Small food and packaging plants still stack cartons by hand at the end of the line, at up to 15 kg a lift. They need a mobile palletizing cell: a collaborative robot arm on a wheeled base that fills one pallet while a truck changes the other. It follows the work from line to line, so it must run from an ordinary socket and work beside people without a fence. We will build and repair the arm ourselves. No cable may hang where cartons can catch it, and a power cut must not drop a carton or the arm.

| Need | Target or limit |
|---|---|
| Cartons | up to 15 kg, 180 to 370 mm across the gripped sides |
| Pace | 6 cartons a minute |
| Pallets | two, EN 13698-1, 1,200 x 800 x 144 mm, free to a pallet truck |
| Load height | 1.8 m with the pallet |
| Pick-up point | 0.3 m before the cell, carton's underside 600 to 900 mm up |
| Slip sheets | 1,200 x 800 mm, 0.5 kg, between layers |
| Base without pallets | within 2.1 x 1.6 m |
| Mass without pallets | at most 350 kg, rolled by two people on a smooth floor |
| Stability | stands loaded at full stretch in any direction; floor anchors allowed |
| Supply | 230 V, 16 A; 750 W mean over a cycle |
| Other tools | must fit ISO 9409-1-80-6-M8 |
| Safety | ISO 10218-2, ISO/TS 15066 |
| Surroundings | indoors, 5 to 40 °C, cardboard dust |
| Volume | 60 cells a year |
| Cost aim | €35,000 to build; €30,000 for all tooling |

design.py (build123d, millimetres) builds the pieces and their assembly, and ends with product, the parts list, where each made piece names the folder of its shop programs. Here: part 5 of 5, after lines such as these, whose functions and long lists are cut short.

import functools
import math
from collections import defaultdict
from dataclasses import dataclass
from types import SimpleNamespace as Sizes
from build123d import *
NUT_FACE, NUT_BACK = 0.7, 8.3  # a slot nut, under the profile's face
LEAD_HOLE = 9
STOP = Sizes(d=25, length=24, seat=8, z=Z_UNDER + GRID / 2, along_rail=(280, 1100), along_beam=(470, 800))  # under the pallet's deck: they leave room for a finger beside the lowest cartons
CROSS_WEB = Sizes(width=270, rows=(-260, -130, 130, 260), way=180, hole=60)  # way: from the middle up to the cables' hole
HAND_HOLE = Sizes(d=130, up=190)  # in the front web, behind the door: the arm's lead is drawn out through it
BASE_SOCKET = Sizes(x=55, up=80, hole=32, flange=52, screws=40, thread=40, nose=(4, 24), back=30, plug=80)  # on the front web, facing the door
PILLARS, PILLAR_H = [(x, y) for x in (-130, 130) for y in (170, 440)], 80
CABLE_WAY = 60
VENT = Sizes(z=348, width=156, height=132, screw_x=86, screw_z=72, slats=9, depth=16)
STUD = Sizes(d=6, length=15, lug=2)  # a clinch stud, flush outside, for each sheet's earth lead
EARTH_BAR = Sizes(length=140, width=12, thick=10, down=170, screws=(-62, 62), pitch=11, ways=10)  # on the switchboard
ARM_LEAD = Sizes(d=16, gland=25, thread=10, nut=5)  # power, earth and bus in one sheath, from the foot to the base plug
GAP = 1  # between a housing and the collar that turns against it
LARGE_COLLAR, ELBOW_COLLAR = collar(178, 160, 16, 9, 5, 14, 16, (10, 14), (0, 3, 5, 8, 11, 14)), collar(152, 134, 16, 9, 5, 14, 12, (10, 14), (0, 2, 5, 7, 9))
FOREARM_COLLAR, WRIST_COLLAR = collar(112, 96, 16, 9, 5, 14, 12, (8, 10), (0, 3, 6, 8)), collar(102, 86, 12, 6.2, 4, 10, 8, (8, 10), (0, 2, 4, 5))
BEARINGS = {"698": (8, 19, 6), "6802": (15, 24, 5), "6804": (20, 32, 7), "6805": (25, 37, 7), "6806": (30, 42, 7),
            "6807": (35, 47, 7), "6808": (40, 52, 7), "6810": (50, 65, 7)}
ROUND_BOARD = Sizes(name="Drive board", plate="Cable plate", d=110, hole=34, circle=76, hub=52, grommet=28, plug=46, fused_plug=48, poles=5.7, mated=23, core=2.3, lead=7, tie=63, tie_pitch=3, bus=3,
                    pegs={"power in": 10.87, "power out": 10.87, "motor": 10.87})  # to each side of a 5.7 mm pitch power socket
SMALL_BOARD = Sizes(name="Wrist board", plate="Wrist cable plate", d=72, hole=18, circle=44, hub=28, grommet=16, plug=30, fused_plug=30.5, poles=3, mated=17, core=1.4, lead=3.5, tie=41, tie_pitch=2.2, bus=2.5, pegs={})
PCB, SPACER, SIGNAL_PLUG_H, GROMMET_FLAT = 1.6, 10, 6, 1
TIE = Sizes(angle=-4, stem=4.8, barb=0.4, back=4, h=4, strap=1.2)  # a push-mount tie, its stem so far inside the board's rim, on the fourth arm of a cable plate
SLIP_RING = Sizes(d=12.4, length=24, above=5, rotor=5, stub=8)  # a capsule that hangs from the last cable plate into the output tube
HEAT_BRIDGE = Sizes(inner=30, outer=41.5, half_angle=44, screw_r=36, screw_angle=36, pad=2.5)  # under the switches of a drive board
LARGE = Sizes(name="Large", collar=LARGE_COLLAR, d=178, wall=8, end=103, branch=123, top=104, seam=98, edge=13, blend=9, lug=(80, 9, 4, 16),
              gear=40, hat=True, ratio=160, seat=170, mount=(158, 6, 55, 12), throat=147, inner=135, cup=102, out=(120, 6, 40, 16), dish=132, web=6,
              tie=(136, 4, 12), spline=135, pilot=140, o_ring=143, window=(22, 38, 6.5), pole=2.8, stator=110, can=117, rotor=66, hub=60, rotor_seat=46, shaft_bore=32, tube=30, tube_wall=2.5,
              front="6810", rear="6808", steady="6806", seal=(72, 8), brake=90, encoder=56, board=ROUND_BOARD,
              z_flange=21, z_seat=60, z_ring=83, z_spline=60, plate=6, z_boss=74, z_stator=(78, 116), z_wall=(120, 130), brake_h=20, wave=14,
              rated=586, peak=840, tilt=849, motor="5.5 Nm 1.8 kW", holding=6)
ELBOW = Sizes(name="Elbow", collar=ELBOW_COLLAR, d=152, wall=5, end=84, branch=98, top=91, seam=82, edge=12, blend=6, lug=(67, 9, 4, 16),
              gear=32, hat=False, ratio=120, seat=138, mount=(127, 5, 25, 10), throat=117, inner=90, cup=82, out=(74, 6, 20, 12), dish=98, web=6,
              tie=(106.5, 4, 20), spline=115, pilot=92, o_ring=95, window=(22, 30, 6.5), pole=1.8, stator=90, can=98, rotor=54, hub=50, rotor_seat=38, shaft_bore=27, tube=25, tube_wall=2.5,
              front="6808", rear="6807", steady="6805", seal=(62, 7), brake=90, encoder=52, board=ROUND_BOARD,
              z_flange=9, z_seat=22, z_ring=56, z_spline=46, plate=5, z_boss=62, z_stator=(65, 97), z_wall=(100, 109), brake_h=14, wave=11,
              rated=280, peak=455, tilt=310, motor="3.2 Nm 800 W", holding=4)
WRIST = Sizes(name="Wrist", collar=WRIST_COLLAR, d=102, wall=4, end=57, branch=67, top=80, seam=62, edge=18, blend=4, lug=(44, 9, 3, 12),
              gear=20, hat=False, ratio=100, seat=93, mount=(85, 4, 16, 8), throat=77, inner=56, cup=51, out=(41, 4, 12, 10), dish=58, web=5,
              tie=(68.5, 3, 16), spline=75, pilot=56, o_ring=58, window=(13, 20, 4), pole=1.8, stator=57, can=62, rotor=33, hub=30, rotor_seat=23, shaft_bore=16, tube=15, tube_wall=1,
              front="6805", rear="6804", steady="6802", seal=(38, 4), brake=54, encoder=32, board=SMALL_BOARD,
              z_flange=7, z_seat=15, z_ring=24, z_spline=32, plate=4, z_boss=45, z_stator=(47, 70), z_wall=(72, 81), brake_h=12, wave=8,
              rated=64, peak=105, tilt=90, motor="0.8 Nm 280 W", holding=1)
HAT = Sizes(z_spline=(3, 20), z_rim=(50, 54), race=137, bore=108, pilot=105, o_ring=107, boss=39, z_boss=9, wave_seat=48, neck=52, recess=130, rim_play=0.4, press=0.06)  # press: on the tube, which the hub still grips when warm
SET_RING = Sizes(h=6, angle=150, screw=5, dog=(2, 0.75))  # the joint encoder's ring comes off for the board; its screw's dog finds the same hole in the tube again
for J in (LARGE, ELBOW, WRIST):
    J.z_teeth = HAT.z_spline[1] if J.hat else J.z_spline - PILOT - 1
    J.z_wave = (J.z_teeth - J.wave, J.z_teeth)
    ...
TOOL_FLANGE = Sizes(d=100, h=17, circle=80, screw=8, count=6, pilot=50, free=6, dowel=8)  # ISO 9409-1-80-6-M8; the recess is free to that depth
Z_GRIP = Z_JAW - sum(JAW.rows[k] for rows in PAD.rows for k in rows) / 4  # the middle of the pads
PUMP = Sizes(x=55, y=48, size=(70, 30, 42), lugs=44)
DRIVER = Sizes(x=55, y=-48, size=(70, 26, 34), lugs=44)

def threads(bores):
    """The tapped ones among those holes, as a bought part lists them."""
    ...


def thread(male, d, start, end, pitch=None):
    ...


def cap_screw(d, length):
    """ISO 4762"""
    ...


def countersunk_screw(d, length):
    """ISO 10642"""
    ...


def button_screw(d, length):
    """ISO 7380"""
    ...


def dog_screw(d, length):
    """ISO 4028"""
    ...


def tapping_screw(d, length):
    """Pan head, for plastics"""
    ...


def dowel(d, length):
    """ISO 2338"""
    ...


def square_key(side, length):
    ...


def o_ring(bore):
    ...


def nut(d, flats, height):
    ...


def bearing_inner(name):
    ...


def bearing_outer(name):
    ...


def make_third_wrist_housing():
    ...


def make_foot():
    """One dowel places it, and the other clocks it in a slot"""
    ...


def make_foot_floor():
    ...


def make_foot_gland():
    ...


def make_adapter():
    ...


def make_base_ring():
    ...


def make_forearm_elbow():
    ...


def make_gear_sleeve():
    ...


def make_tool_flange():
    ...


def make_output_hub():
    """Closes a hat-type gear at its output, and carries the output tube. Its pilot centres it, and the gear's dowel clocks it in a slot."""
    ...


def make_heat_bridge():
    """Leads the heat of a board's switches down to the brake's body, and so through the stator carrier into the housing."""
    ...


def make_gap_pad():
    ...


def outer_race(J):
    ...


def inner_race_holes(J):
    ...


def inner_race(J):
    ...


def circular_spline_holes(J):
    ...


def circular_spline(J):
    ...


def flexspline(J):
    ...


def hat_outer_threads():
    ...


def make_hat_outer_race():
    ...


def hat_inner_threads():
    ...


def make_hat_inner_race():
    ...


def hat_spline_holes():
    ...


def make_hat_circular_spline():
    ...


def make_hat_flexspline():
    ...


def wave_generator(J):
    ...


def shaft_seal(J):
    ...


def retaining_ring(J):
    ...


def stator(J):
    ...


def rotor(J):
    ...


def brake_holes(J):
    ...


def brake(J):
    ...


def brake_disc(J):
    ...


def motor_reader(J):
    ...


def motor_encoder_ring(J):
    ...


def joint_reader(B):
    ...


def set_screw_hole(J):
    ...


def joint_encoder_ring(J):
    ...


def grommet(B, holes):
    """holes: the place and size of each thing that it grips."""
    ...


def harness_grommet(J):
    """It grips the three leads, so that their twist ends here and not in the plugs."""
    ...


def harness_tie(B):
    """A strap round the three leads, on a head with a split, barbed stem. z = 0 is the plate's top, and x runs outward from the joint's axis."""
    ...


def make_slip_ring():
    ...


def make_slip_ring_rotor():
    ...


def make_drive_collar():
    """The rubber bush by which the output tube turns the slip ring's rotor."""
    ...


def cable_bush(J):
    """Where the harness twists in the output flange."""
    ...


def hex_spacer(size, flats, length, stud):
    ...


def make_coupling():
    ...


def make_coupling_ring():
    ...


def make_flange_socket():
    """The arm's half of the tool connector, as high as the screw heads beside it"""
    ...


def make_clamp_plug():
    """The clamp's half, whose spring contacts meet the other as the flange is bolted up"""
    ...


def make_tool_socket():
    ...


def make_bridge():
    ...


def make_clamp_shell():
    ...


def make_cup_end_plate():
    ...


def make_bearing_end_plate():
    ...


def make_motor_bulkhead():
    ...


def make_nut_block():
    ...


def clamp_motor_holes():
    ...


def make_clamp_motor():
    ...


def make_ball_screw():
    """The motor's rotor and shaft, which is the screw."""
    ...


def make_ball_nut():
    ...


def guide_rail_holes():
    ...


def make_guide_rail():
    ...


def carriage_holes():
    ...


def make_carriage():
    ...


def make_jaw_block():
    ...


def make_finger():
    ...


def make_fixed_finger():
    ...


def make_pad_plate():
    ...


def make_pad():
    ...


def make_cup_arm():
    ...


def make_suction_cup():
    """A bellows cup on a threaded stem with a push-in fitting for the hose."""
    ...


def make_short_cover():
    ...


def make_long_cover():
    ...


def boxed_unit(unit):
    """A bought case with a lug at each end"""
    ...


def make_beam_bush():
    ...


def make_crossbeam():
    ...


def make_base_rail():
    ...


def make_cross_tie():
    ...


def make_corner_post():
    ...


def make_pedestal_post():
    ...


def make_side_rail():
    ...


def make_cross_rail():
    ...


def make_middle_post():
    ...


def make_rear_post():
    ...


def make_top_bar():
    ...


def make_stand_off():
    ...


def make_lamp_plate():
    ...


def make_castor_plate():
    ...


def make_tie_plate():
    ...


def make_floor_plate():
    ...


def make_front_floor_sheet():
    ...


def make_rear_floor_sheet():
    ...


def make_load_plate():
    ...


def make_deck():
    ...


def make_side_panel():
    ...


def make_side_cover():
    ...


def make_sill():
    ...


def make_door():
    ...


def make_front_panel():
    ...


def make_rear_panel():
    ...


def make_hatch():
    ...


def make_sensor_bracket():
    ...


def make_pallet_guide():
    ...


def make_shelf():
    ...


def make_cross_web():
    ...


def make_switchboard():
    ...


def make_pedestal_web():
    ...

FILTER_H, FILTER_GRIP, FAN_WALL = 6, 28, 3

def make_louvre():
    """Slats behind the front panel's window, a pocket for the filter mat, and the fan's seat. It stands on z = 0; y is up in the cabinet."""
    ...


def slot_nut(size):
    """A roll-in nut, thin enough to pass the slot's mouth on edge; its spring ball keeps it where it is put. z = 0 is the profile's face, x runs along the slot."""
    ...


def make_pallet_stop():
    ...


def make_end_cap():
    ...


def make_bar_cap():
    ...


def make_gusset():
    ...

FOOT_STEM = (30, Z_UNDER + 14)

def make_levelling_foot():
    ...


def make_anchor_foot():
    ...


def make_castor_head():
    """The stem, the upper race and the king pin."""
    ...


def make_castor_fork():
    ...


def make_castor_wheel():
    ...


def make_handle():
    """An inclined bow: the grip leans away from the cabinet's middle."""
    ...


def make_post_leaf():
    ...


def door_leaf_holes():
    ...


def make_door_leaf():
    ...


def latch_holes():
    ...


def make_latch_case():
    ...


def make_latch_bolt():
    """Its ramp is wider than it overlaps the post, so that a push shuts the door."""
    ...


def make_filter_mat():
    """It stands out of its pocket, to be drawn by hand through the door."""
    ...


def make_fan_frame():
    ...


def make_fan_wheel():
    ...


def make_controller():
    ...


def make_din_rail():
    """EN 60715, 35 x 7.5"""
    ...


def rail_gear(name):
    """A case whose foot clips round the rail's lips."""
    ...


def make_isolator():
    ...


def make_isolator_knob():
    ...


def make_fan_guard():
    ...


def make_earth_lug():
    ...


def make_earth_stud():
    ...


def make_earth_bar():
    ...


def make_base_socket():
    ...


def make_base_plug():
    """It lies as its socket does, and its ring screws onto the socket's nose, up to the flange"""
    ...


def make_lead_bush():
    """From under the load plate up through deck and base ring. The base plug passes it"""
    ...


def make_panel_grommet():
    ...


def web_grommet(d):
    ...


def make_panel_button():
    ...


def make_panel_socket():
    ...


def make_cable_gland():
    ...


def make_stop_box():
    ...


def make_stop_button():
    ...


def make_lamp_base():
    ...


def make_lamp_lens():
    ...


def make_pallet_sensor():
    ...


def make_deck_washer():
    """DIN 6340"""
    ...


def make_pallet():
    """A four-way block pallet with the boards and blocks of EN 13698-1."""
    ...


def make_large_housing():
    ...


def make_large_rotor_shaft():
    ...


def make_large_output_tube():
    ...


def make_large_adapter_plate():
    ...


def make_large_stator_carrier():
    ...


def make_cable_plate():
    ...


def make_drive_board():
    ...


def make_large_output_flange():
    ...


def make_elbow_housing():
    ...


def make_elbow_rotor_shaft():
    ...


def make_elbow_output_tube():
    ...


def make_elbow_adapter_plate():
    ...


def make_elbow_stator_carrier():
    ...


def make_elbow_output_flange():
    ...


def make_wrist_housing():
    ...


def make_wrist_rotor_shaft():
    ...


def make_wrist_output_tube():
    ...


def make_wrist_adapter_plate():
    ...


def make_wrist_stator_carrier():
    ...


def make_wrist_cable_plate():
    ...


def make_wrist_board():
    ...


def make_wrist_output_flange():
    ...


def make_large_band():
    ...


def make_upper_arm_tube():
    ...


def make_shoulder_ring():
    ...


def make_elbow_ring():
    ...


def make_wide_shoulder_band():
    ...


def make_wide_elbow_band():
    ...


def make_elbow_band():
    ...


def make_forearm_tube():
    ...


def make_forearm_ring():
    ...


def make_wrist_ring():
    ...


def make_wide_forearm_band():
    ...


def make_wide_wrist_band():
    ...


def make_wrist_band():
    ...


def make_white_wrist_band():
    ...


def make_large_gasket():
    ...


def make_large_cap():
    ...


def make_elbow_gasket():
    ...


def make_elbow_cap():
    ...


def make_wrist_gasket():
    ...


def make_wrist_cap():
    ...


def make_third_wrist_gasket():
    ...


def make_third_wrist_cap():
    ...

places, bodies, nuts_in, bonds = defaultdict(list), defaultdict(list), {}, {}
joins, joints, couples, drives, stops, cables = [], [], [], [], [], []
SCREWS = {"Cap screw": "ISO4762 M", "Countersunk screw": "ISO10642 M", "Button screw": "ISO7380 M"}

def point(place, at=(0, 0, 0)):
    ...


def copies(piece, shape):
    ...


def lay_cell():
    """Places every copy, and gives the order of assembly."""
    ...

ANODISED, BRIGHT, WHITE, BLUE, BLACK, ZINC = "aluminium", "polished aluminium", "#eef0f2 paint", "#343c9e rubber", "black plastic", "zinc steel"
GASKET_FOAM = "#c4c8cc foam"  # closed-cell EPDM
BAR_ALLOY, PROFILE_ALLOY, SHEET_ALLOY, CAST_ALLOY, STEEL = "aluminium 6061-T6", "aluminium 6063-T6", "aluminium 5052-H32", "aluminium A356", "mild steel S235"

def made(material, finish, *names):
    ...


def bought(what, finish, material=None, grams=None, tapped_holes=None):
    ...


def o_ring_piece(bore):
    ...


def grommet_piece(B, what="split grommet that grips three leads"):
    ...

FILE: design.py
def joint_pieces(J, gear_grams, stator_grams, rotor_grams, brake_grams):
    N, gear = J.name + " ", f"high-torque strain wave reducer size {J.gear}, {J.ratio}:1, {'hat' if J.hat else 'cup'} type with sealed crossed roller bearing {J.seat} mm for {J.tilt} Nm of tilt"
    motor, holding = f"frameless motor {J.stator} mm, 48 V, {J.motor}, with winding thermistor", f"spring-applied brake {J.holding} Nm, 24 V"
    parts = ("outer race", "inner race", "circular spline", "flexspline", "wave generator")
    shares = zip(parts, *(((0.36, 0.27, 0.16, 0.07, 0.14), (hat_outer_threads(), hat_inner_threads(), hat_spline_holes(), [], [])) if J.hat
                          else ((0.32, 0.33, 0.2, 0.04, 0.11), ([], inner_race_holes(J), circular_spline_holes(J), [], []))))  # of the gear's mass
    return {**made(CAST_ALLOY, WHITE, N + "housing"), **made("PA12", WHITE, N + "cap"), **made("foam", GASKET_FOAM, N + "gasket"),
            **made(BAR_ALLOY, ANODISED, N + "output flange", N + "adapter plate", N + "stator carrier"),
            **made("steel C45", "steel", N + "rotor shaft"), **made("stainless steel 304", "stainless steel", N + "output tube"),
            **{N + part: bought(gear, "steel", "alloy steel 42CrMo4", round(share * gear_grams), threads(holes)) for part, share, holes in shares},
            N + "O-ring": o_ring_piece(J.o_ring),
            N + "stator": bought(motor, "copper", "electrical steel M270-35A", stator_grams),
            N + "rotor": bought(motor, "dark grey steel", "electrical steel M270-35A", rotor_grams),
            N + "brake": bought(holding, "blackened steel", STEEL, round(0.88 * brake_grams), threads(brake_holes(J))),
            N + "brake disc": bought(holding, "steel", STEEL, round(0.12 * brake_grams)),
            N + "shaft seal": bought(f"radial shaft seal {J.hub} x {J.seal[0]} x {J.seal[1]}", "black rubber", "rubber NBR"),
            N + "retaining ring": bought(f"spiral retaining ring for a {BEARINGS[J.front][0]} mm shaft", "steel", "spring steel"),
            N + "cable bush": bought(f"cable bush for a {J.way + 2:g} mm hole", "white plastic", "PA6"),
            N + "motor read head": bought(f"absolute encoder read head, 17 bit, for a {J.encoder} mm ring, 5 V", "green plastic", "FR4"),
            N + "motor encoder ring": bought(f"magnetic encoder ring {J.encoder} x {J.encoder_seat}, absolute", "dark grey steel", "stainless steel 430"),
            N + "joint encoder ring": bought(f"magnetic encoder ring {J.board.hub - 4} x {J.stem}, absolute", "dark grey steel", "stainless steel 430", None, threads([set_screw_hole(J)]))}


def board_pieces(B):
    return {**made("FR4", "green plastic", B.name), **made(SHEET_ALLOY, ANODISED, B.plate),
            B.name + " read head": bought(f"absolute encoder read head, 20 bit, for a {B.hub - 4} mm ring, 5 V", "green plastic", "FR4"),
            B.plate + " tie": bought(f"push-mount harness tie for a {TIE.stem + 0.2:g} mm hole", BLACK, "PA6"),
            B.plate + " grommet": grommet_piece(B)}


def standard_pieces():
    out = {}
    for name in places:
        kind, _, size = name.rpartition(" ")
        if kind in SCREWS:
            out[name] = {"bought": SCREWS[kind] + size[1:], "finish": "blackened steel" if kind == "Cap screw" or size == "M3x6" else ZINC if kind == "Countersunk screw" else "stainless steel"}
        elif kind == "Tapping screw":
            out[name] = {"bought": "TAPPING " + size, "finish": "blackened steel"}
        elif kind == "Hex nut":
            out[name] = {"bought": "ISO4032 " + size}
        elif kind == "Dowel":
            out[name] = {"bought": "ISO2338 " + size}
        elif kind == "Key":
            out[name] = bought(f"square key {size}, key steel to DIN 6880", "steel", "steel C45")
        elif kind == "Slot nut":
            out[name] = bought(f"roll-in slot nut {size} with spring ball, for an 8 mm slot, toothed to bite through the anodising", ZINC, STEEL, None, [thread(False, int(size[1:]), (0, 0, -NUT_FACE), (0, 0, -NUT_BACK))])
        elif name.endswith(("inner ring", "outer ring")):
            number = name.split()[1]
            out[name] = {"bought": "BEARING " + number} if BEARINGS[number][0] <= 25 else bought("deep groove ball bearing {}, {} x {} x {}".format(number, *BEARINGS[number]), "steel", "bearing steel 100Cr6")
    return out

def all_pieces():
    castor, hinge_name, latch = "swivel castor 75 mm with M12 stem", "door hinge 77 x 54", "flush slide latch with spring bolt"
    fan, lamp, stop = "fan 120 x 120 x 25 with brushless motor, 24 V 3 W", "lamp push button 24 V 1 W with M12 stem", "emergency stop switch, two channels, in a box"
    actuator, guide = "servo motor NEMA 17, 24 V 80 W, with brake, encoder and ball screw 10 x 4", "miniature linear ball guide, size 15, rail tapped from behind with two carriages of 5.6 kN"
    isolator, slip_ring = "lockable rotary isolator switch with detent, 230 V 20 A", f"capsule slip ring {SLIP_RING.d} mm, twelve gold rings of 2 A, with leads"
    connector = "keyed circular connector for 48 V 63 A, earth and six signal contacts, with screw ring"
    return {
        **made(PROFILE_ALLOY, ANODISED, "Crossbeam", "Base rail", "Cross tie", "Corner post", "Middle post", "Pedestal post", "Side rail", "Cross rail", "Rear post", "Top bar", "Lamp plate"),
        **made(STEEL, "black paint", "Castor plate", "Tie plate", "Floor plate", "Load plate"), **made(STEEL, ZINC, "Base ring"),
        **made(SHEET_ALLOY, ANODISED, "Deck", "Side panel", "Side cover", "Door", "Front panel", "Rear panel", "Hatch", "Sensor bracket", "Pallet guide", "Clamp shell", "Finger", "Fixed finger"),
        **made("galvanised steel DX51D", ZINC, "Shelf", "Switchboard", "Pedestal web", "Cross web", "Sill", "Front floor sheet", "Rear floor sheet"),
        **made("PA12", "#202326 plastic", "Louvre", "Short cover", "Long cover"),
        **made(BAR_ALLOY, ANODISED, "Stand off", "Bridge", "Cup end plate", "Bearing end plate", "Motor bulkhead", "Nut block", "Jaw block", "Cup arm", "Heat bridge", "Output hub"), **made(SHEET_ALLOY, "aluminium", "Foot floor"),
        **made(BAR_ALLOY, BRIGHT, "Adapter", "Shoulder ring", "Elbow ring", "Forearm ring", "Wrist ring", "Upper arm tube", "Forearm tube", "Gear sleeve", "Tool flange", "Coupling"),
        **made(CAST_ALLOY, BRIGHT, "Foot"), **made(CAST_ALLOY, WHITE, "Forearm elbow", "Third wrist housing"), **made("PA12", WHITE, "Third wrist cap"),
        **made("foam", GASKET_FOAM, "Third wrist gasket"), **made("silicone", "white rubber", "White wrist band"), **made("silicone", "#2f8fd0 rubber", "Coupling ring"),
        **made("silicone", BLUE, "Large band", "Elbow band", "Wrist band", "Wide shoulder band", "Wide elbow band", "Wide forearm band", "Wide wrist band"),
        **made(SHEET_ALLOY, "#45494c paint", "Pad plate"), **made("rubber NBR", "#45494c rubber", "Pad"),
        **joint_pieces(LARGE, 5100, 1280, 370, 700), **joint_pieces(ELBOW, 3200, 750, 190, 480), **joint_pieces(WRIST, 980, 200, 43, 150), **board_pieces(ROUND_BOARD), **board_pieces(SMALL_BOARD), **standard_pieces(),
        "Board spacer": bought("hexagon spacer M3 x 10, male and female", "brass", "brass C360", None, [thread(True, 3, (0, 0, 0), (0, 0, -6)), thread(False, 3, (0, 0, SPACER), (0, 0, 2.5))]),
        "Dog screw": bought(f"set screw with dog point ISO 4028 M3x{SET_RING.screw}", "blackened steel", "bolt steel 23MnB4", None, [thread(True, 3, (0, 0, 0), (0, 0, SET_RING.dog[1] - SET_RING.screw))]),
        "Gap pad": bought(f"self-adhesive thermal gap pad {HEAT_BRIDGE.pad} mm, 6 W/mK, die-cut", "grey rubber", "silicone"),
        "Hub O-ring": o_ring_piece(HAT.o_ring), "Elbow cable plate grommet": grommet_piece(ROUND_BOARD), "Slip ring grommet": grommet_piece(SMALL_BOARD, "grommet"),
        "Slip ring": bought(slip_ring, BLACK, "PBT-GF30 V0", 8), "Slip ring rotor": bought(slip_ring, BLACK, "PBT-GF30 V0", 3),
        "Drive collar": bought(f"rubber bush {SLIP_RING.rotor} x {WRIST.way}", "black rubber", "rubber EPDM"),
        "Flange socket": bought("keyed tool connector with locating peg and contact pads for 48 V 6 A and bus, arm side", BLACK, "PBT-GF30 V0"),
        "Clamp plug": bought("keyed tool connector with locating peg and spring contacts for 48 V 6 A and bus, tool side", BLACK, "PBT-GF30 V0"),
        "Pallet stop": bought(f"stop buffer {STOP.d} x {STOP.length} for an M6 cap screw", BLACK, "PA6-GF30"),
        "Anchor foot": bought("levelling foot 60 mm with swivelling floor-anchor lug, M16 stem", "blackened steel", STEEL, None, [thread(True, 16, (0, 0, FOOT_STEM[0]), (0, 0, FOOT_STEM[1]))]),
        "Reset button": bought("push button 24 V, M16, with plug", "blue plastic", "PA6 V0", 15, [thread(True, 16, (0, 0, 0), (0, 0, -14), 1.5)]),
        "Release button": bought("hold-to-run push button 48 V 2 A, two contacts, M16, with plug", "yellow plastic", "PA6 V0", 15, [thread(True, 16, (0, 0, 0), (0, 0, -14), 1.5)]),
        "Panel socket": bought("coded panel socket M12 with lead, 24 V", "chrome", "brass C360", None, [thread(True, 12, (0, 0, 0), (0, 0, -12), 1)]),
        "Button nut": {"bought": "ISO4035 M16x1.5"}, "Socket nut": {"bought": "ISO4035 M12x1"},
        "Web grommet": bought(f"grommet for a {CROSS_WEB.hole} mm hole", "black rubber", "rubber EPDM"), "Hand hole trim": bought(f"edge trim ring for a {HAND_HOLE.d} mm hole", "black rubber", "rubber EPDM"),
        "Earth stud": {"bought": f"STUD M{STUD.d}x{STUD.length}", "finish": ZINC}, "Earth bar": bought(f"earth bar with {EARTH_BAR.ways} screw terminals", "brass", "brass C360"),
        "Shelf pillar": bought("hexagon spacer M6 x 80, male and female", ZINC, STEEL, None, [thread(True, 6, (0, 0, 0), (0, 0, -10)), thread(False, 6, (0, 0, PILLAR_H), (0, 0, PILLAR_H - 18))]),
        "End cap": bought("profile end cap 90 x 180", BLACK, "PA6-GF30"), "Bar cap": bought("profile end cap 30 x 30", BLACK, "PA6-GF30"),
        "Gusset": bought("die-cast corner gusset 36 x 36 for 30 mm profile", "black paint", "aluminium A380"),
        "Levelling foot": bought("levelling foot 60 mm with anti-slip sole, M16 stem", "blackened steel", STEEL, None, [thread(True, 16, (0, 0, FOOT_STEM[0]), (0, 0, FOOT_STEM[1]))]),
        "Lock nut M16": {"bought": "ISO4035 M16", "finish": "blackened steel"}, "Sensor nut": {"bought": "ISO4035 M12x1"}, "Gland nut": {"bought": "ISO4035 M16x1.5"},
        "Castor head": bought(castor, "blackened steel", STEEL, 130, [thread(True, 12, (0, 0, 0), (0, 0, 12))]),
        "Castor fork": bought(castor, "blackened steel", STEEL, 330), "Castor wheel": bought(castor, BLACK, "PA6", 120),
        "Handle": bought("inclined bow handle, 30 degrees, holes at 110", BLACK, "PA6-GF30"), "Deck washer": bought("clamping washer DIN 6340 M8", "blackened steel", STEEL),
        "Post leaf": bought(hinge_name, "black paint", "zinc"), "Door leaf": bought(hinge_name, "black paint", "zinc", None, threads(door_leaf_holes())),
        "Latch case": bought(latch, "#303336 plastic", "PA6-GF30", 110, threads(latch_holes())), "Latch bolt": bought(latch, BLACK, "PA6-GF30", 30),
        "Filter mat": bought(f"filter mat G3, {VENT.width - 1} x {VENT.height + FILTER_GRIP}", "black foam", "foam"), "Fan frame": bought(fan, BLACK, "PBT-GF30 V0", 110), "Fan wheel": bought(fan, BLACK, "PBT-GF30 V0", 50),
        "Lamp base": bought(lamp, BLACK, "PC", None, [thread(True, 12, (0, 0, 0), (0, 0, -9))]), "Lamp lens": bought(lamp, "white plastic", "PC"),
        "Pallet sensor": bought("diffuse light sensor M12, 24 V", "chrome", "brass C360", 30, [thread(True, 12, (0, 0, 0), (0, 0, -32), 1)]),
        "Stop box": bought(stop, "yellow plastic", "PC V0", 130), "Stop button": bought(stop, "red plastic", "PC V0", 30),
        "Controller": bought("robot controller, 230 V 3.3 kW in, fused 48 V 63 A and two fused 48 V 1 A standby lines out, with safety board and braking resistor", "dark grey paint", "steel DC01", 18000),
        "DIN rail": bought("mounting rail 35 x 7.5, EN 60715", ZINC, "steel DC01"),
        "Terminal block": bought("rail terminal block, three poles with earth, 32 A, with rail clip", "grey plastic", "PA6 V0", 60),
        "Circuit breaker": bought("circuit breaker, two poles, C16, 230 V, with rail clip", "white plastic", "PA6 V0", 230),
        "Contactor": bought("DC contactor 48 V 80 A with mirror contact, coil 24 V, with rail clip", "dark grey plastic", "PA6 V0", 480),
        "Safety relay": bought("safety relay, two channels, 24 V, PL d, with four delayed contacts, monitored reset and rail clip", "yellow plastic", "PA6 V0", 190),
        "Rail supply": bought("rail power supply 230 V to 24 V 5 A, with rail clip", "grey plastic", "PC V0", 600),
        "Isolator": bought(isolator, "yellow plastic", "PA6 V0", 140), "Isolator knob": bought(isolator, "red plastic", "PA6 V0", 30),
        "Fan guard": bought("finger guard for a 120 mm fan", ZINC, "steel DC01"), "Earth lug": bought("earth ring terminal M6 with captive toothed washer, 2.5 mm2", "brass", "brass C260"),
        "Lead bush": bought(f"cable bush for a {CABLE_WAY} mm hole", BLACK, "PA6"), "Beam bush": bought(f"cable bush for a {LEAD_HOLE} mm hole", BLACK, "PA6"), "Panel grommet": bought("grommet for a 10 mm hole", "black rubber", "rubber EPDM"),
        "Cable gland": {"bought": "GLAND M16"},
        "Base socket": bought(connector + ", flanged socket", "chrome", "zinc", 220, [thread(True, BASE_SOCKET.thread, *((0, 0, z) for z in BASE_SOCKET.nose), 1.5)]),
        "Base plug": bought(connector + ", cable plug", "chrome", "zinc", 300, [thread(False, BASE_SOCKET.thread, *((0, 0, z) for z in BASE_SOCKET.nose), 1.5)]),
        "Foot gland": bought(f"cable gland M{ARM_LEAD.gland} x 1.5 with strain relief, for a {ARM_LEAD.d} mm cable", "grey plastic", "PA6 V0", None, [thread(True, ARM_LEAD.gland, (0, 0, 0), (0, 0, -ARM_LEAD.thread), 1.5)]),
        "Foot gland nut": bought(f"gland lock nut M{ARM_LEAD.gland} x 1.5", "grey plastic", "PA6 V0", None, [thread(False, ARM_LEAD.gland, (0, 0, 0), (0, 0, ARM_LEAD.nut), 1.5)]),
        "Tool socket": bought("tool socket M8 with cap, 24 V", BLACK, "PA6", None, [thread(True, 8, (0, 0, 0), (0, 0, -7))]),
        "Clamp motor": bought(actuator, "black paint", BAR_ALLOY, 480, threads(clamp_motor_holes())), "Ball screw": bought(actuator, "steel", "bearing steel 100Cr6", 260),
        "Ball nut": bought(actuator, "steel", "bearing steel 100Cr6", 55),
        "Guide rail": bought(guide, "steel", "stainless steel 420", 365, threads(guide_rail_holes())), "Carriage": bought(guide, "steel", "stainless steel 420", 59, threads(carriage_holes())),
        "Vacuum pump": bought("diaphragm vacuum pump 24 V 12 W, 12 l/min, with intake filter, vent valve and four ports", BLACK, "PA6-GF30", 160),
        "Clamp driver": bought("servo driver, 48 V in, 24 V 5 A out, with separate inputs for logic and brake, bus termination, and outputs for brake, pump and valve", "black paint", BAR_ALLOY, 70),
        "Suction cup": bought("bellows suction cup 42 mm with M8 stem and push-in fitting for 4 mm hose", "#f4f5f6 rubber", "silicone", 14, [thread(True, 8, (0, 0, 0), (0, 0, -7))]),
        "Pallet": {**bought("wooden block pallet 1100 x 800", "pine", "pine", 21000), "prop": True},
    }


def pose(base, lean, bend, clamp, turn_tool=0, tilt=0, seconds=1):
    return {"move": {"base": base, "shoulder": lean, "elbow": bend, "wrist 1": lean + bend, "wrist 2": tilt, "wrist 3": turn_tool, "clamp": clamp}, "seconds": seconds}


if __name__ == "__main__":
    order = lay_cell()
    assembly = Compound(children=[
        *copies("Crossbeam", make_crossbeam()),  # Crossbeam
        *copies("Beam bush", make_beam_bush()),  # Beam bush
        *copies("Base rail", make_base_rail()),  # Base rail
        *copies("Cross tie", make_cross_tie()),  # Cross tie
        *copies("Castor plate", make_castor_plate()),  # Castor plate
        *copies("Slot nut M6", slot_nut(6)),  # Slot nut M6
        *copies("Cap screw M6x20", cap_screw(6, 20)),  # Cap screw M6x20
        *copies("Levelling foot", make_levelling_foot()),  # Levelling foot
        *copies("Anchor foot", make_anchor_foot()),  # Anchor foot
        *copies("Lock nut M16", nut(16, 24, 8)),  # Lock nut M16
        *copies("Castor head", make_castor_head()),  # Castor head
        *copies("Castor fork", make_castor_fork()),  # Castor fork
        *copies("Castor wheel", make_castor_wheel()),  # Castor wheel
        *copies("Tie plate", make_tie_plate()),  # Tie plate
        *copies("Cap screw M6x16", cap_screw(6, 16)),  # Cap screw M6x16
        *copies("End cap", make_end_cap()),  # End cap
        *copies("Pallet guide", make_pallet_guide()),  # Pallet guide
        *copies("Pallet stop", make_pallet_stop()),  # Pallet stop
        *copies("Countersunk screw M6x12", countersunk_screw(6, 12)),  # Countersunk screw M6x12
        *copies("Lamp plate", make_lamp_plate()),  # Lamp plate
        *copies("Countersunk screw M6x16", countersunk_screw(6, 16)),  # Countersunk screw M6x16
        *copies("Lamp base", make_lamp_base()),  # Lamp base
        *copies("Lamp lens", make_lamp_lens()),  # Lamp lens
        *copies("Sensor bracket", make_sensor_bracket()),  # Sensor bracket
        *copies("Pallet sensor", make_pallet_sensor()),  # Pallet sensor
        *copies("Sensor nut", nut(12, 18, 6)),  # Sensor nut
        *copies("Button screw M6x10", button_screw(6, 10)),  # Button screw M6x10
        *copies("Corner post", make_corner_post()),  # Corner post
        *copies("Cap screw M8x30", cap_screw(8, 30)),  # Cap screw M8x30
        *copies("Middle post", make_middle_post()),  # Middle post
        *copies("Floor plate", make_floor_plate()),  # Floor plate
        *copies("Front floor sheet", make_front_floor_sheet()),  # Front floor sheet
        *copies("Rear floor sheet", make_rear_floor_sheet()),  # Rear floor sheet
        *copies("Pedestal post", make_pedestal_post()),  # Pedestal post
        *copies("Pedestal web", make_pedestal_web()),  # Pedestal web
        *copies("Cross web", make_cross_web()),  # Cross web
        *copies("Web grommet", web_grommet(CROSS_WEB.hole)),  # Web grommet
        *copies("Hand hole trim", web_grommet(HAND_HOLE.d)),  # Hand hole trim
        *copies("Countersunk screw M8x30", countersunk_screw(8, 30)),  # Countersunk screw M8x30
        *copies("DIN rail", make_din_rail()),  # DIN rail
        *copies("Switchboard", make_switchboard()),  # Switchboard
        *copies("Button screw M4x8", button_screw(4, 8)),  # Button screw M4x8
        *copies("Hex nut M4", nut(4, 7, 3.2)),  # Hex nut M4
        *copies("Terminal block", rail_gear("Terminal block")),  # Terminal block
        *copies("Circuit breaker", rail_gear("Circuit breaker")),  # Circuit breaker
        *copies("Contactor", rail_gear("Contactor")),  # Contactor
        *copies("Safety relay", rail_gear("Safety relay")),  # Safety relay
        *copies("Rail supply", rail_gear("Rail supply")),  # Rail supply
        *copies("Earth lug", make_earth_lug()),  # Earth lug
        *copies("Earth stud", make_earth_stud()),  # Earth stud
        *copies("Earth bar", make_earth_bar()),  # Earth bar
        *copies("Shelf pillar", hex_spacer(6, 10, PILLAR_H, 10)),  # Shelf pillar
        *copies("Shelf", make_shelf()),  # Shelf
        *copies("Controller", make_controller()),  # Controller
        *copies("Louvre", make_louvre()),  # Louvre
        *copies("Filter mat", make_filter_mat()),  # Filter mat
        *copies("Fan frame", make_fan_frame()),  # Fan frame
        *copies("Fan wheel", make_fan_wheel()),  # Fan wheel
        *copies("Fan guard", make_fan_guard()),  # Fan guard
        *copies("Tapping screw 4.2x35", tapping_screw(4.2, 35)),  # Tapping screw 4.2x35
        *copies("Front panel", make_front_panel()),  # Front panel
        *copies("Tapping screw 4.2x13", tapping_screw(4.2, 13)),  # Tapping screw 4.2x13
        *copies("Rear panel", make_rear_panel()),  # Rear panel
        *copies("Isolator", make_isolator()),  # Isolator
        *copies("Isolator knob", make_isolator_knob()),  # Isolator knob
        *copies("Button screw M4x12", button_screw(4, 12)),  # Button screw M4x12
        *copies("Button screw M6x12", button_screw(6, 12)),  # Button screw M6x12
        *copies("Hex nut M6", nut(6, 10, 5.2)),  # Hex nut M6
        *copies("Cable gland", make_cable_gland()),  # Cable gland
        *copies("Gland nut", nut(16, 24, 8)),  # Gland nut
        *copies("Lead bush", make_lead_bush()),  # Lead bush
        *copies("Panel grommet", make_panel_grommet()),  # Panel grommet
        *copies("Reset button", make_panel_button()),  # Reset button
        *copies("Release button", make_panel_button()),  # Release button
        *copies("Button nut", nut(16, 24, 8)),  # Button nut
        *copies("Panel socket", make_panel_socket()),  # Panel socket
        *copies("Socket nut", nut(12, 18, 6)),  # Socket nut
        *copies("Hatch", make_hatch()),  # Hatch
        *copies("Side rail", make_side_rail()),  # Side rail
        *copies("Cap screw M8x70", cap_screw(8, 70)),  # Cap screw M8x70
        *copies("Cross rail", make_cross_rail()),  # Cross rail
        *copies("Cap screw M8x60", cap_screw(8, 60)),  # Cap screw M8x60
        *copies("Load plate", make_load_plate()),  # Load plate
        *copies("Deck", make_deck()),  # Deck
        *copies("Slot nut M5", slot_nut(5)),  # Slot nut M5
        *copies("Countersunk screw M5x12", countersunk_screw(5, 12)),  # Countersunk screw M5x12
        *copies("Deck washer", make_deck_washer()),  # Deck washer
        *copies("Cap screw M8x45", cap_screw(8, 45)),  # Cap screw M8x45
        *copies("Base ring", make_base_ring()),  # Base ring
        *copies("Adapter", make_adapter()),  # Adapter
        *copies("Base socket", make_base_socket()),  # Base socket
        *copies("Base plug", make_base_plug()),  # Base plug
        *copies("Cap screw M12x60", cap_screw(12, 60)),  # Cap screw M12x60
        *copies("Stand off", make_stand_off()),  # Stand off
        *copies("Rear post", make_rear_post()),  # Rear post
        *copies("Cap screw M6x70", cap_screw(6, 70)),  # Cap screw M6x70
        *copies("Top bar", make_top_bar()),  # Top bar
        *copies("Gusset", make_gusset()),  # Gusset
        *copies("Bar cap", make_bar_cap()),  # Bar cap
        *copies("Stop box", make_stop_box()),  # Stop box
        *copies("Stop button", make_stop_button()),  # Stop button
        *copies("Side panel", make_side_panel()),  # Side panel
        *copies("Side cover", make_side_cover()),  # Side cover
        *copies("Sill", make_sill()),  # Sill
        *copies("Door", make_door()),  # Door
        *copies("Latch case", make_latch_case()),  # Latch case
        *copies("Latch bolt", make_latch_bolt()),  # Latch bolt
        *copies("Button screw M3x6", button_screw(3, 6)),  # Button screw M3x6
        *copies("Post leaf", make_post_leaf()),  # Post leaf
        *copies("Door leaf", make_door_leaf()),  # Door leaf
        *copies("Button screw M5x8", button_screw(5, 8)),  # Button screw M5x8
        *copies("Handle", make_handle()),  # Handle
        *copies("Large housing", make_large_housing()),  # Large housing
        *copies("Large outer race", make_hat_outer_race()),  # Large outer race
        *copies("Large circular spline", make_hat_circular_spline()),  # Large circular spline
        *copies("Large inner race", make_hat_inner_race()),  # Large inner race
        *copies("Large flexspline", make_hat_flexspline()),  # Large flexspline
        *copies("Output hub", make_output_hub()),  # Output hub
        *copies("Hub O-ring", o_ring(HAT.o_ring)),  # Hub O-ring
        *copies("Large O-ring", o_ring(LARGE.o_ring)),  # Large O-ring
        *copies("Elbow O-ring", o_ring(ELBOW.o_ring)),  # Elbow O-ring
        *copies("Wrist O-ring", o_ring(WRIST.o_ring)),  # Wrist O-ring
        *copies("Large wave generator", wave_generator(LARGE)),  # Large wave generator
        *copies("Large rotor shaft", make_large_rotor_shaft()),  # Large rotor shaft
        *copies("Bearing 6806 inner ring", bearing_inner("6806")),  # Bearing 6806 inner ring
        *copies("Bearing 6806 outer ring", bearing_outer("6806")),  # Bearing 6806 outer ring
        *copies("Large output tube", make_large_output_tube()),  # Large output tube
        *copies("Large adapter plate", make_large_adapter_plate()),  # Large adapter plate
        *copies("Large shaft seal", shaft_seal(LARGE)),  # Large shaft seal
        *copies("Bearing 6810 inner ring", bearing_inner("6810")),  # Bearing 6810 inner ring
        *copies("Bearing 6810 outer ring", bearing_outer("6810")),  # Bearing 6810 outer ring
        *copies("Large rotor", rotor(LARGE)),  # Large rotor
        *copies("Large stator carrier", make_large_stator_carrier()),  # Large stator carrier
        *copies("Large stator", stator(LARGE)),  # Large stator
        *copies("Bearing 6808 inner ring", bearing_inner("6808")),  # Bearing 6808 inner ring
        *copies("Bearing 6808 outer ring", bearing_outer("6808")),  # Bearing 6808 outer ring
        *copies("Large brake", brake(LARGE)),  # Large brake
        *copies("Large brake disc", brake_disc(LARGE)),  # Large brake disc
        *copies("Large motor encoder ring", motor_encoder_ring(LARGE)),  # Large motor encoder ring
        *copies("Large joint encoder ring", joint_encoder_ring(LARGE)),  # Large joint encoder ring
        *copies("Dog screw", dog_screw(3, SET_RING.screw)),  # Dog screw
        *copies("Large retaining ring", retaining_ring(LARGE)),  # Large retaining ring
        *copies("Elbow retaining ring", retaining_ring(ELBOW)),  # Elbow retaining ring
        *copies("Wrist retaining ring", retaining_ring(WRIST)),  # Wrist retaining ring
        *copies("Heat bridge", make_heat_bridge()),  # Heat bridge
        *copies("Gap pad", make_gap_pad()),  # Gap pad
        *copies("Countersunk screw M3x14", countersunk_screw(3, 14)),  # Countersunk screw M3x14
        *copies("Cable plate", make_cable_plate()),  # Cable plate
        *copies("Cable plate grommet", harness_grommet(LARGE)),  # Cable plate grommet
        *copies("Elbow cable plate grommet", harness_grommet(ELBOW)),  # Elbow cable plate grommet
        *copies("Cable plate tie", harness_tie(ROUND_BOARD)),  # Cable plate tie
        *copies("Cap screw M3x20", cap_screw(3, 20)),  # Cap screw M3x20
        *copies("Large motor read head", motor_reader(LARGE)),  # Large motor read head
        *copies("Board spacer", hex_spacer(3, 5.5, SPACER, 6)),  # Board spacer
        *copies("Drive board", make_drive_board()),  # Drive board
        *copies("Drive board read head", joint_reader(ROUND_BOARD)),  # Drive board read head
        *copies("Cap screw M3x8", cap_screw(3, 8)),  # Cap screw M3x8
        *copies("Cap screw M6x55", cap_screw(6, 55)),  # Cap screw M6x55
        *copies("Dowel 4x12", dowel(4, 12)),  # Dowel 4x12
        *copies("Dowel 4x8", dowel(4, 8)),  # Dowel 4x8
        *copies("Dowel 4x20", dowel(4, 20)),  # Dowel 4x20
        *copies("Dowel 6x10", dowel(6, 10)),  # Dowel 6x10
        *copies("Key 10x10x14", square_key(*LARGE_COLLAR.key)),  # Key 10x10x14
        *copies("Key 8x8x10", square_key(*WRIST_COLLAR.key)),  # Key 8x8x10
        *copies("Large output flange", make_large_output_flange()),  # Large output flange
        *copies("Large cable bush", cable_bush(LARGE)),  # Large cable bush
        *copies("Cap screw M6x40", cap_screw(6, 40)),  # Cap screw M6x40
        *copies("Elbow housing", make_elbow_housing()),  # Elbow housing
        *copies("Elbow outer race", outer_race(ELBOW)),  # Elbow outer race
        *copies("Elbow circular spline", circular_spline(ELBOW)),  # Elbow circular spline
        *copies("Elbow inner race", inner_race(ELBOW)),  # Elbow inner race
        *copies("Elbow flexspline", flexspline(ELBOW)),  # Elbow flexspline
        *copies("Elbow wave generator", wave_generator(ELBOW)),  # Elbow wave generator
        *copies("Elbow rotor shaft", make_elbow_rotor_shaft()),  # Elbow rotor shaft
        *copies("Bearing 6805 inner ring", bearing_inner("6805")),  # Bearing 6805 inner ring
        *copies("Bearing 6805 outer ring", bearing_outer("6805")),  # Bearing 6805 outer ring
        *copies("Elbow output tube", make_elbow_output_tube()),  # Elbow output tube
        *copies("Elbow adapter plate", make_elbow_adapter_plate()),  # Elbow adapter plate
        *copies("Elbow shaft seal", shaft_seal(ELBOW)),  # Elbow shaft seal
        *copies("Elbow rotor", rotor(ELBOW)),  # Elbow rotor
        *copies("Elbow stator carrier", make_elbow_stator_carrier()),  # Elbow stator carrier
        *copies("Elbow stator", stator(ELBOW)),  # Elbow stator
        *copies("Bearing 6807 inner ring", bearing_inner("6807")),  # Bearing 6807 inner ring
        *copies("Bearing 6807 outer ring", bearing_outer("6807")),  # Bearing 6807 outer ring
        *copies("Elbow brake", brake(ELBOW)),  # Elbow brake
        *copies("Elbow brake disc", brake_disc(ELBOW)),  # Elbow brake disc
        *copies("Elbow motor encoder ring", motor_encoder_ring(ELBOW)),  # Elbow motor encoder ring
        *copies("Elbow joint encoder ring", joint_encoder_ring(ELBOW)),  # Elbow joint encoder ring
        *copies("Cap screw M4x20", cap_screw(4, 20)),  # Cap screw M4x20
        *copies("Cap screw M3x16", cap_screw(3, 16)),  # Cap screw M3x16
        *copies("Elbow motor read head", motor_reader(ELBOW)),  # Elbow motor read head
        *copies("Cap screw M5x25", cap_screw(5, 25)),  # Cap screw M5x25
        *copies("Elbow output flange", make_elbow_output_flange()),  # Elbow output flange
        *copies("Elbow cable bush", cable_bush(ELBOW)),  # Elbow cable bush
        *copies("Wrist housing", make_wrist_housing()),  # Wrist housing
        *copies("Wrist outer race", outer_race(WRIST)),  # Wrist outer race
        *copies("Wrist circular spline", circular_spline(WRIST)),  # Wrist circular spline
        *copies("Wrist inner race", inner_race(WRIST)),  # Wrist inner race
        *copies("Wrist flexspline", flexspline(WRIST)),  # Wrist flexspline
        *copies("Wrist wave generator", wave_generator(WRIST)),  # Wrist wave generator
        *copies("Wrist rotor shaft", make_wrist_rotor_shaft()),  # Wrist rotor shaft
        *copies("Bearing 6802 inner ring", bearing_inner("6802")),  # Bearing 6802 inner ring
        *copies("Bearing 6802 outer ring", bearing_outer("6802")),  # Bearing 6802 outer ring
        *copies("Wrist output tube", make_wrist_output_tube()),  # Wrist output tube
        *copies("Wrist adapter plate", make_wrist_adapter_plate()),  # Wrist adapter plate
        *copies("Wrist shaft seal", shaft_seal(WRIST)),  # Wrist shaft seal
        *copies("Wrist rotor", rotor(WRIST)),  # Wrist rotor
        *copies("Wrist stator carrier", make_wrist_stator_carrier()),  # Wrist stator carrier
        *copies("Wrist stator", stator(WRIST)),  # Wrist stator
        *copies("Bearing 6804 inner ring", bearing_inner("6804")),  # Bearing 6804 inner ring
        *copies("Bearing 6804 outer ring", bearing_outer("6804")),  # Bearing 6804 outer ring
        *copies("Wrist brake", brake(WRIST)),  # Wrist brake
        *copies("Wrist brake disc", brake_disc(WRIST)),  # Wrist brake disc
        *copies("Wrist motor encoder ring", motor_encoder_ring(WRIST)),  # Wrist motor encoder ring
        *copies("Wrist joint encoder ring", joint_encoder_ring(WRIST)),  # Wrist joint encoder ring
        *copies("Wrist cable plate", make_wrist_cable_plate()),  # Wrist cable plate
        *copies("Wrist cable plate grommet", harness_grommet(WRIST)),  # Wrist cable plate grommet
        *copies("Wrist cable plate tie", harness_tie(SMALL_BOARD)),  # Wrist cable plate tie
        *copies("Slip ring grommet", grommet(SMALL_BOARD, [(Vector(), SLIP_RING.d - 0.4)])),  # Slip ring grommet
        *copies("Slip ring", make_slip_ring()),  # Slip ring
        *copies("Slip ring rotor", make_slip_ring_rotor()),  # Slip ring rotor
        *copies("Drive collar", make_drive_collar()),  # Drive collar
        *copies("Wrist motor read head", motor_reader(WRIST)),  # Wrist motor read head
        *copies("Wrist board", make_wrist_board()),  # Wrist board
        *copies("Wrist board read head", joint_reader(SMALL_BOARD)),  # Wrist board read head
        *copies("Cap screw M4x16", cap_screw(4, 16)),  # Cap screw M4x16
        *copies("Wrist output flange", make_wrist_output_flange()),  # Wrist output flange
        *copies("Wrist cable bush", cable_bush(WRIST)),  # Wrist cable bush
        *copies("Cap screw M4x12", cap_screw(4, 12)),  # Cap screw M4x12
        *copies("Gear sleeve", make_gear_sleeve()),  # Gear sleeve
        *copies("Tool flange", make_tool_flange()),  # Tool flange
        *copies("Dowel 8x20", dowel(8, 20)),  # Dowel 8x20
        *copies("Foot", make_foot()),  # Foot
        *copies("Foot floor", make_foot_floor()),  # Foot floor
        *copies("Foot gland", make_foot_gland()),  # Foot gland
        *copies("Foot gland nut", nut(ARM_LEAD.gland, 32, ARM_LEAD.nut)),  # Foot gland nut
        *copies("Cap screw M10x35", cap_screw(10, 35)),  # Cap screw M10x35
        *copies("Countersunk screw M5x14", countersunk_screw(5, 14)),  # Countersunk screw M5x14
        *copies("Large band", make_large_band()),  # Large band
        *copies("Upper arm tube", make_upper_arm_tube()),  # Upper arm tube
        *copies("Shoulder ring", make_shoulder_ring()),  # Shoulder ring
        *copies("Elbow ring", make_elbow_ring()),  # Elbow ring
        *copies("Wide shoulder band", make_wide_shoulder_band()),  # Wide shoulder band
        *copies("Wide elbow band", make_wide_elbow_band()),  # Wide elbow band
        *copies("Forearm elbow", make_forearm_elbow()),  # Forearm elbow
        *copies("Elbow band", make_elbow_band()),  # Elbow band
        *copies("Forearm tube", make_forearm_tube()),  # Forearm tube
        *copies("Forearm ring", make_forearm_ring()),  # Forearm ring
        *copies("Wrist ring", make_wrist_ring()),  # Wrist ring
        *copies("Wide forearm band", make_wide_forearm_band()),  # Wide forearm band
        *copies("Countersunk screw M4x10", countersunk_screw(4, 10)),  # Countersunk screw M4x10
        *copies("Wide wrist band", make_wide_wrist_band()),  # Wide wrist band
        *copies("Wrist band", make_wrist_band()),  # Wrist band
        *copies("Third wrist housing", make_third_wrist_housing()),  # Third wrist housing
        *copies("White wrist band", make_white_wrist_band()),  # White wrist band
        *copies("Large gasket", make_large_gasket()),  # Large gasket
        *copies("Large cap", make_large_cap()),  # Large cap
        *copies("Elbow gasket", make_elbow_gasket()),  # Elbow gasket
        *copies("Elbow cap", make_elbow_cap()),  # Elbow cap
        *copies("Wrist gasket", make_wrist_gasket()),  # Wrist gasket
        *copies("Wrist cap", make_wrist_cap()),  # Wrist cap
        *copies("Cap screw M3x10", cap_screw(3, 10)),  # Cap screw M3x10
        *copies("Third wrist gasket", make_third_wrist_gasket()),  # Third wrist gasket
        *copies("Third wrist cap", make_third_wrist_cap()),  # Third wrist cap
        *copies("Coupling ring", make_coupling_ring()),  # Coupling ring
        *copies("Coupling", make_coupling()),  # Coupling
        *copies("Tool socket", make_tool_socket()),  # Tool socket
        *copies("Flange socket", make_flange_socket()),  # Flange socket
        *copies("Clamp plug", make_clamp_plug()),  # Clamp plug
        *copies("Cap screw M8x50", cap_screw(8, 50)),  # Cap screw M8x50
        *copies("Bridge", make_bridge()),  # Bridge
        *copies("Clamp shell", make_clamp_shell()),  # Clamp shell
        *copies("Guide rail", make_guide_rail()),  # Guide rail
        *copies("Carriage", make_carriage()),  # Carriage
        *copies("Jaw block", make_jaw_block()),  # Jaw block
        *copies("Cap screw M5x12", cap_screw(5, 12)),  # Cap screw M5x12
        *copies("Motor bulkhead", make_motor_bulkhead()),  # Motor bulkhead
        *copies("Nut block", make_nut_block()),  # Nut block
        *copies("Clamp motor", make_clamp_motor()),  # Clamp motor
        *copies("Ball screw", make_ball_screw()),  # Ball screw
        *copies("Ball nut", make_ball_nut()),  # Ball nut
        *copies("Cap screw M3x14", cap_screw(3, 14)),  # Cap screw M3x14
        *copies("Vacuum pump", boxed_unit(PUMP)),  # Vacuum pump
        *copies("Cap screw M3x6", cap_screw(3, 6)),  # Cap screw M3x6
        *copies("Clamp driver", boxed_unit(DRIVER)),  # Clamp driver
        *copies("Bearing end plate", make_bearing_end_plate()),  # Bearing end plate
        *copies("Bearing 698 inner ring", bearing_inner("698")),  # Bearing 698 inner ring
        *copies("Bearing 698 outer ring", bearing_outer("698")),  # Bearing 698 outer ring
        *copies("Cup end plate", make_cup_end_plate()),  # Cup end plate
        *copies("Countersunk screw M3x12", countersunk_screw(3, 12)),  # Countersunk screw M3x12
        *copies("Cup arm", make_cup_arm()),  # Cup arm
        *copies("Button screw M5x12", button_screw(5, 12)),  # Button screw M5x12
        *copies("Suction cup", make_suction_cup()),  # Suction cup
        *copies("Finger", make_finger()),  # Finger
        *copies("Fixed finger", make_fixed_finger()),  # Fixed finger
        *copies("Pad plate", make_pad_plate()),  # Pad plate
        *copies("Pad", make_pad()),  # Pad
        *copies("Countersunk screw M4x12", countersunk_screw(4, 12)),  # Countersunk screw M4x12
        *copies("Short cover", make_short_cover()),  # Short cover

        *copies("Long cover", make_long_cover()),  # Long cover
        *copies("Pallet", make_pallet()),  # Pallet
    ])

    product = {
        "name": "Mobile collaborative palletizing cell with a six-axis arm and carton clamp",
        "yearly": 60,
        "pieces": all_pieces(),
        "bodies": dict(bodies),
        "joins": joins, "joints": joints, "couples": couples, "drives": drives, "stops": stops,
        # The carton, between the pads, on top of the clamp's own 7 kg. While it holds one, the controller keeps the clamp within 10 degrees of plumb.
        "tools": [{"on": "Tool flange-1", "at": point(places["Tool flange"][0], (0, 0, -GAP - TOOL_FLANGE.h + Z_GRIP)), "payload_kg": 15}],
        # Mains 230 V 16 A: gland, terminal block, isolator, breaker; then straight to the controller and to the rail supply, which a stop leaves on.
        # Earth: from the terminal block to its rail and to the earth bar; from there a lead each to crossbeam, deck, hatch, door, side cover, both side panels and both end panels;
        # and through the controller, the base socket and the arm's lead to a stud in the foot.
        # The arm has three rails, which are joined nowhere beyond the controller:
        # MOTORS, 48 V 63 A from the controller, which shares 3 kW among the drives: plus (16 mm2) through both contactors and minus straight to the base socket; then from board
        # to board through every output tube. It feeds the bridges and nothing else. As far as the elbow each pole is three 2.5 mm2 cores, one to each 23 A contact.
        # Behind the 15 A fuse on the elbow's board each pole is two 0.75 mm2 cores, one to each 8.5 A contact, in plugs that pass the 13 mm bores.
        # Behind the 4 A fuse on the third wrist board it passes the slip ring (three 2 A rings a pole) and the 6 A tool connector to the clamp driver, which draws 2.8 A at most.
        # LOGIC, 48 V 1 A standby from the controller, in the bus lead: each board's controller, gate drivers and encoders, and the clamp driver's logic. A stop leaves it on.
        # BRAKES, 48 V 1 A standby from the controller, through two contacts of the safety relay in series, in the bus lead: the seven brake coils, which are opened one after another
        # and then held at a quarter of their power. The bus lead's cores are LOGIC, ground, CAN, ground and BRAKES, so that a short between neighbours only blows a fuse.
        # Each joint's board drives its motor (two thin-walled ETFE cores a phase, of 2.5 mm2, in the wrist of 0.5) and its brake (24 V by pulses), reads the thermistors of winding
        # and switches, and feeds and reads both its absolute encoders (5 V).
        # The clamp driver gives 24 V 5 A to the clamp's motor, brake and encoder (one lead), to the pump and its vent valve (one lead), and to the tool socket.
        # 24 V 5 A from the rail supply: safety relay, contactor coils and fan. Lamps and pallet sensors hang on the controller's 24 V inputs and outputs, and so do
        # the sockets for teach pendant, area scanner (reduced speed and protective stop) and line (network and carton signal), which are fitted on site.
        # The stop button and, in series, the operator's stop on its socket open both channels of the safety relay. It tells the controller to brake the arm, and half a second
        # later drops both contactors and opens BRAKES: no bridge, the clamp's included, has a supply, and all brakes close. The contactors' mirror contacts lie in the reset loop,
        # and each board reports that its rail has fallen. Only the reset button starts it again.
        # The release button, while held, feeds BRAKES alone, and the pendant picks one joint. Its board first shorts the windings through the lower switches, and only then opens
        # the brake: fully loaded, the shoulder sinks at 3.5 degrees a second and the elbow at 6.5, under 0.15 m/s at the clamp. Above 0.25 m/s the board closes the brake again.
        "cables": cables,
        "order": order,
        "beside": ["Pallet-1", "Pallet-2"],
        "show": [pose(0, 55, 8, 0, seconds=1.3), pose(0, 55, 8, -140, seconds=0.5), pose(20, 35, 0, -140, 30, 8, 0.7), pose(90, 60, 12, -140, 90, seconds=1.1),
                 pose(90, 100, 22, -140, 90, seconds=0.9), pose(90, 100, 22, 0, 90, seconds=0.5), pose(90, 50, 12, 0, 90, seconds=0.7), pose(0, 0, 0, 0, seconds=1.2)],
        "spec": {"grams": 270000, "volts": 230, "watts": 750},
    }
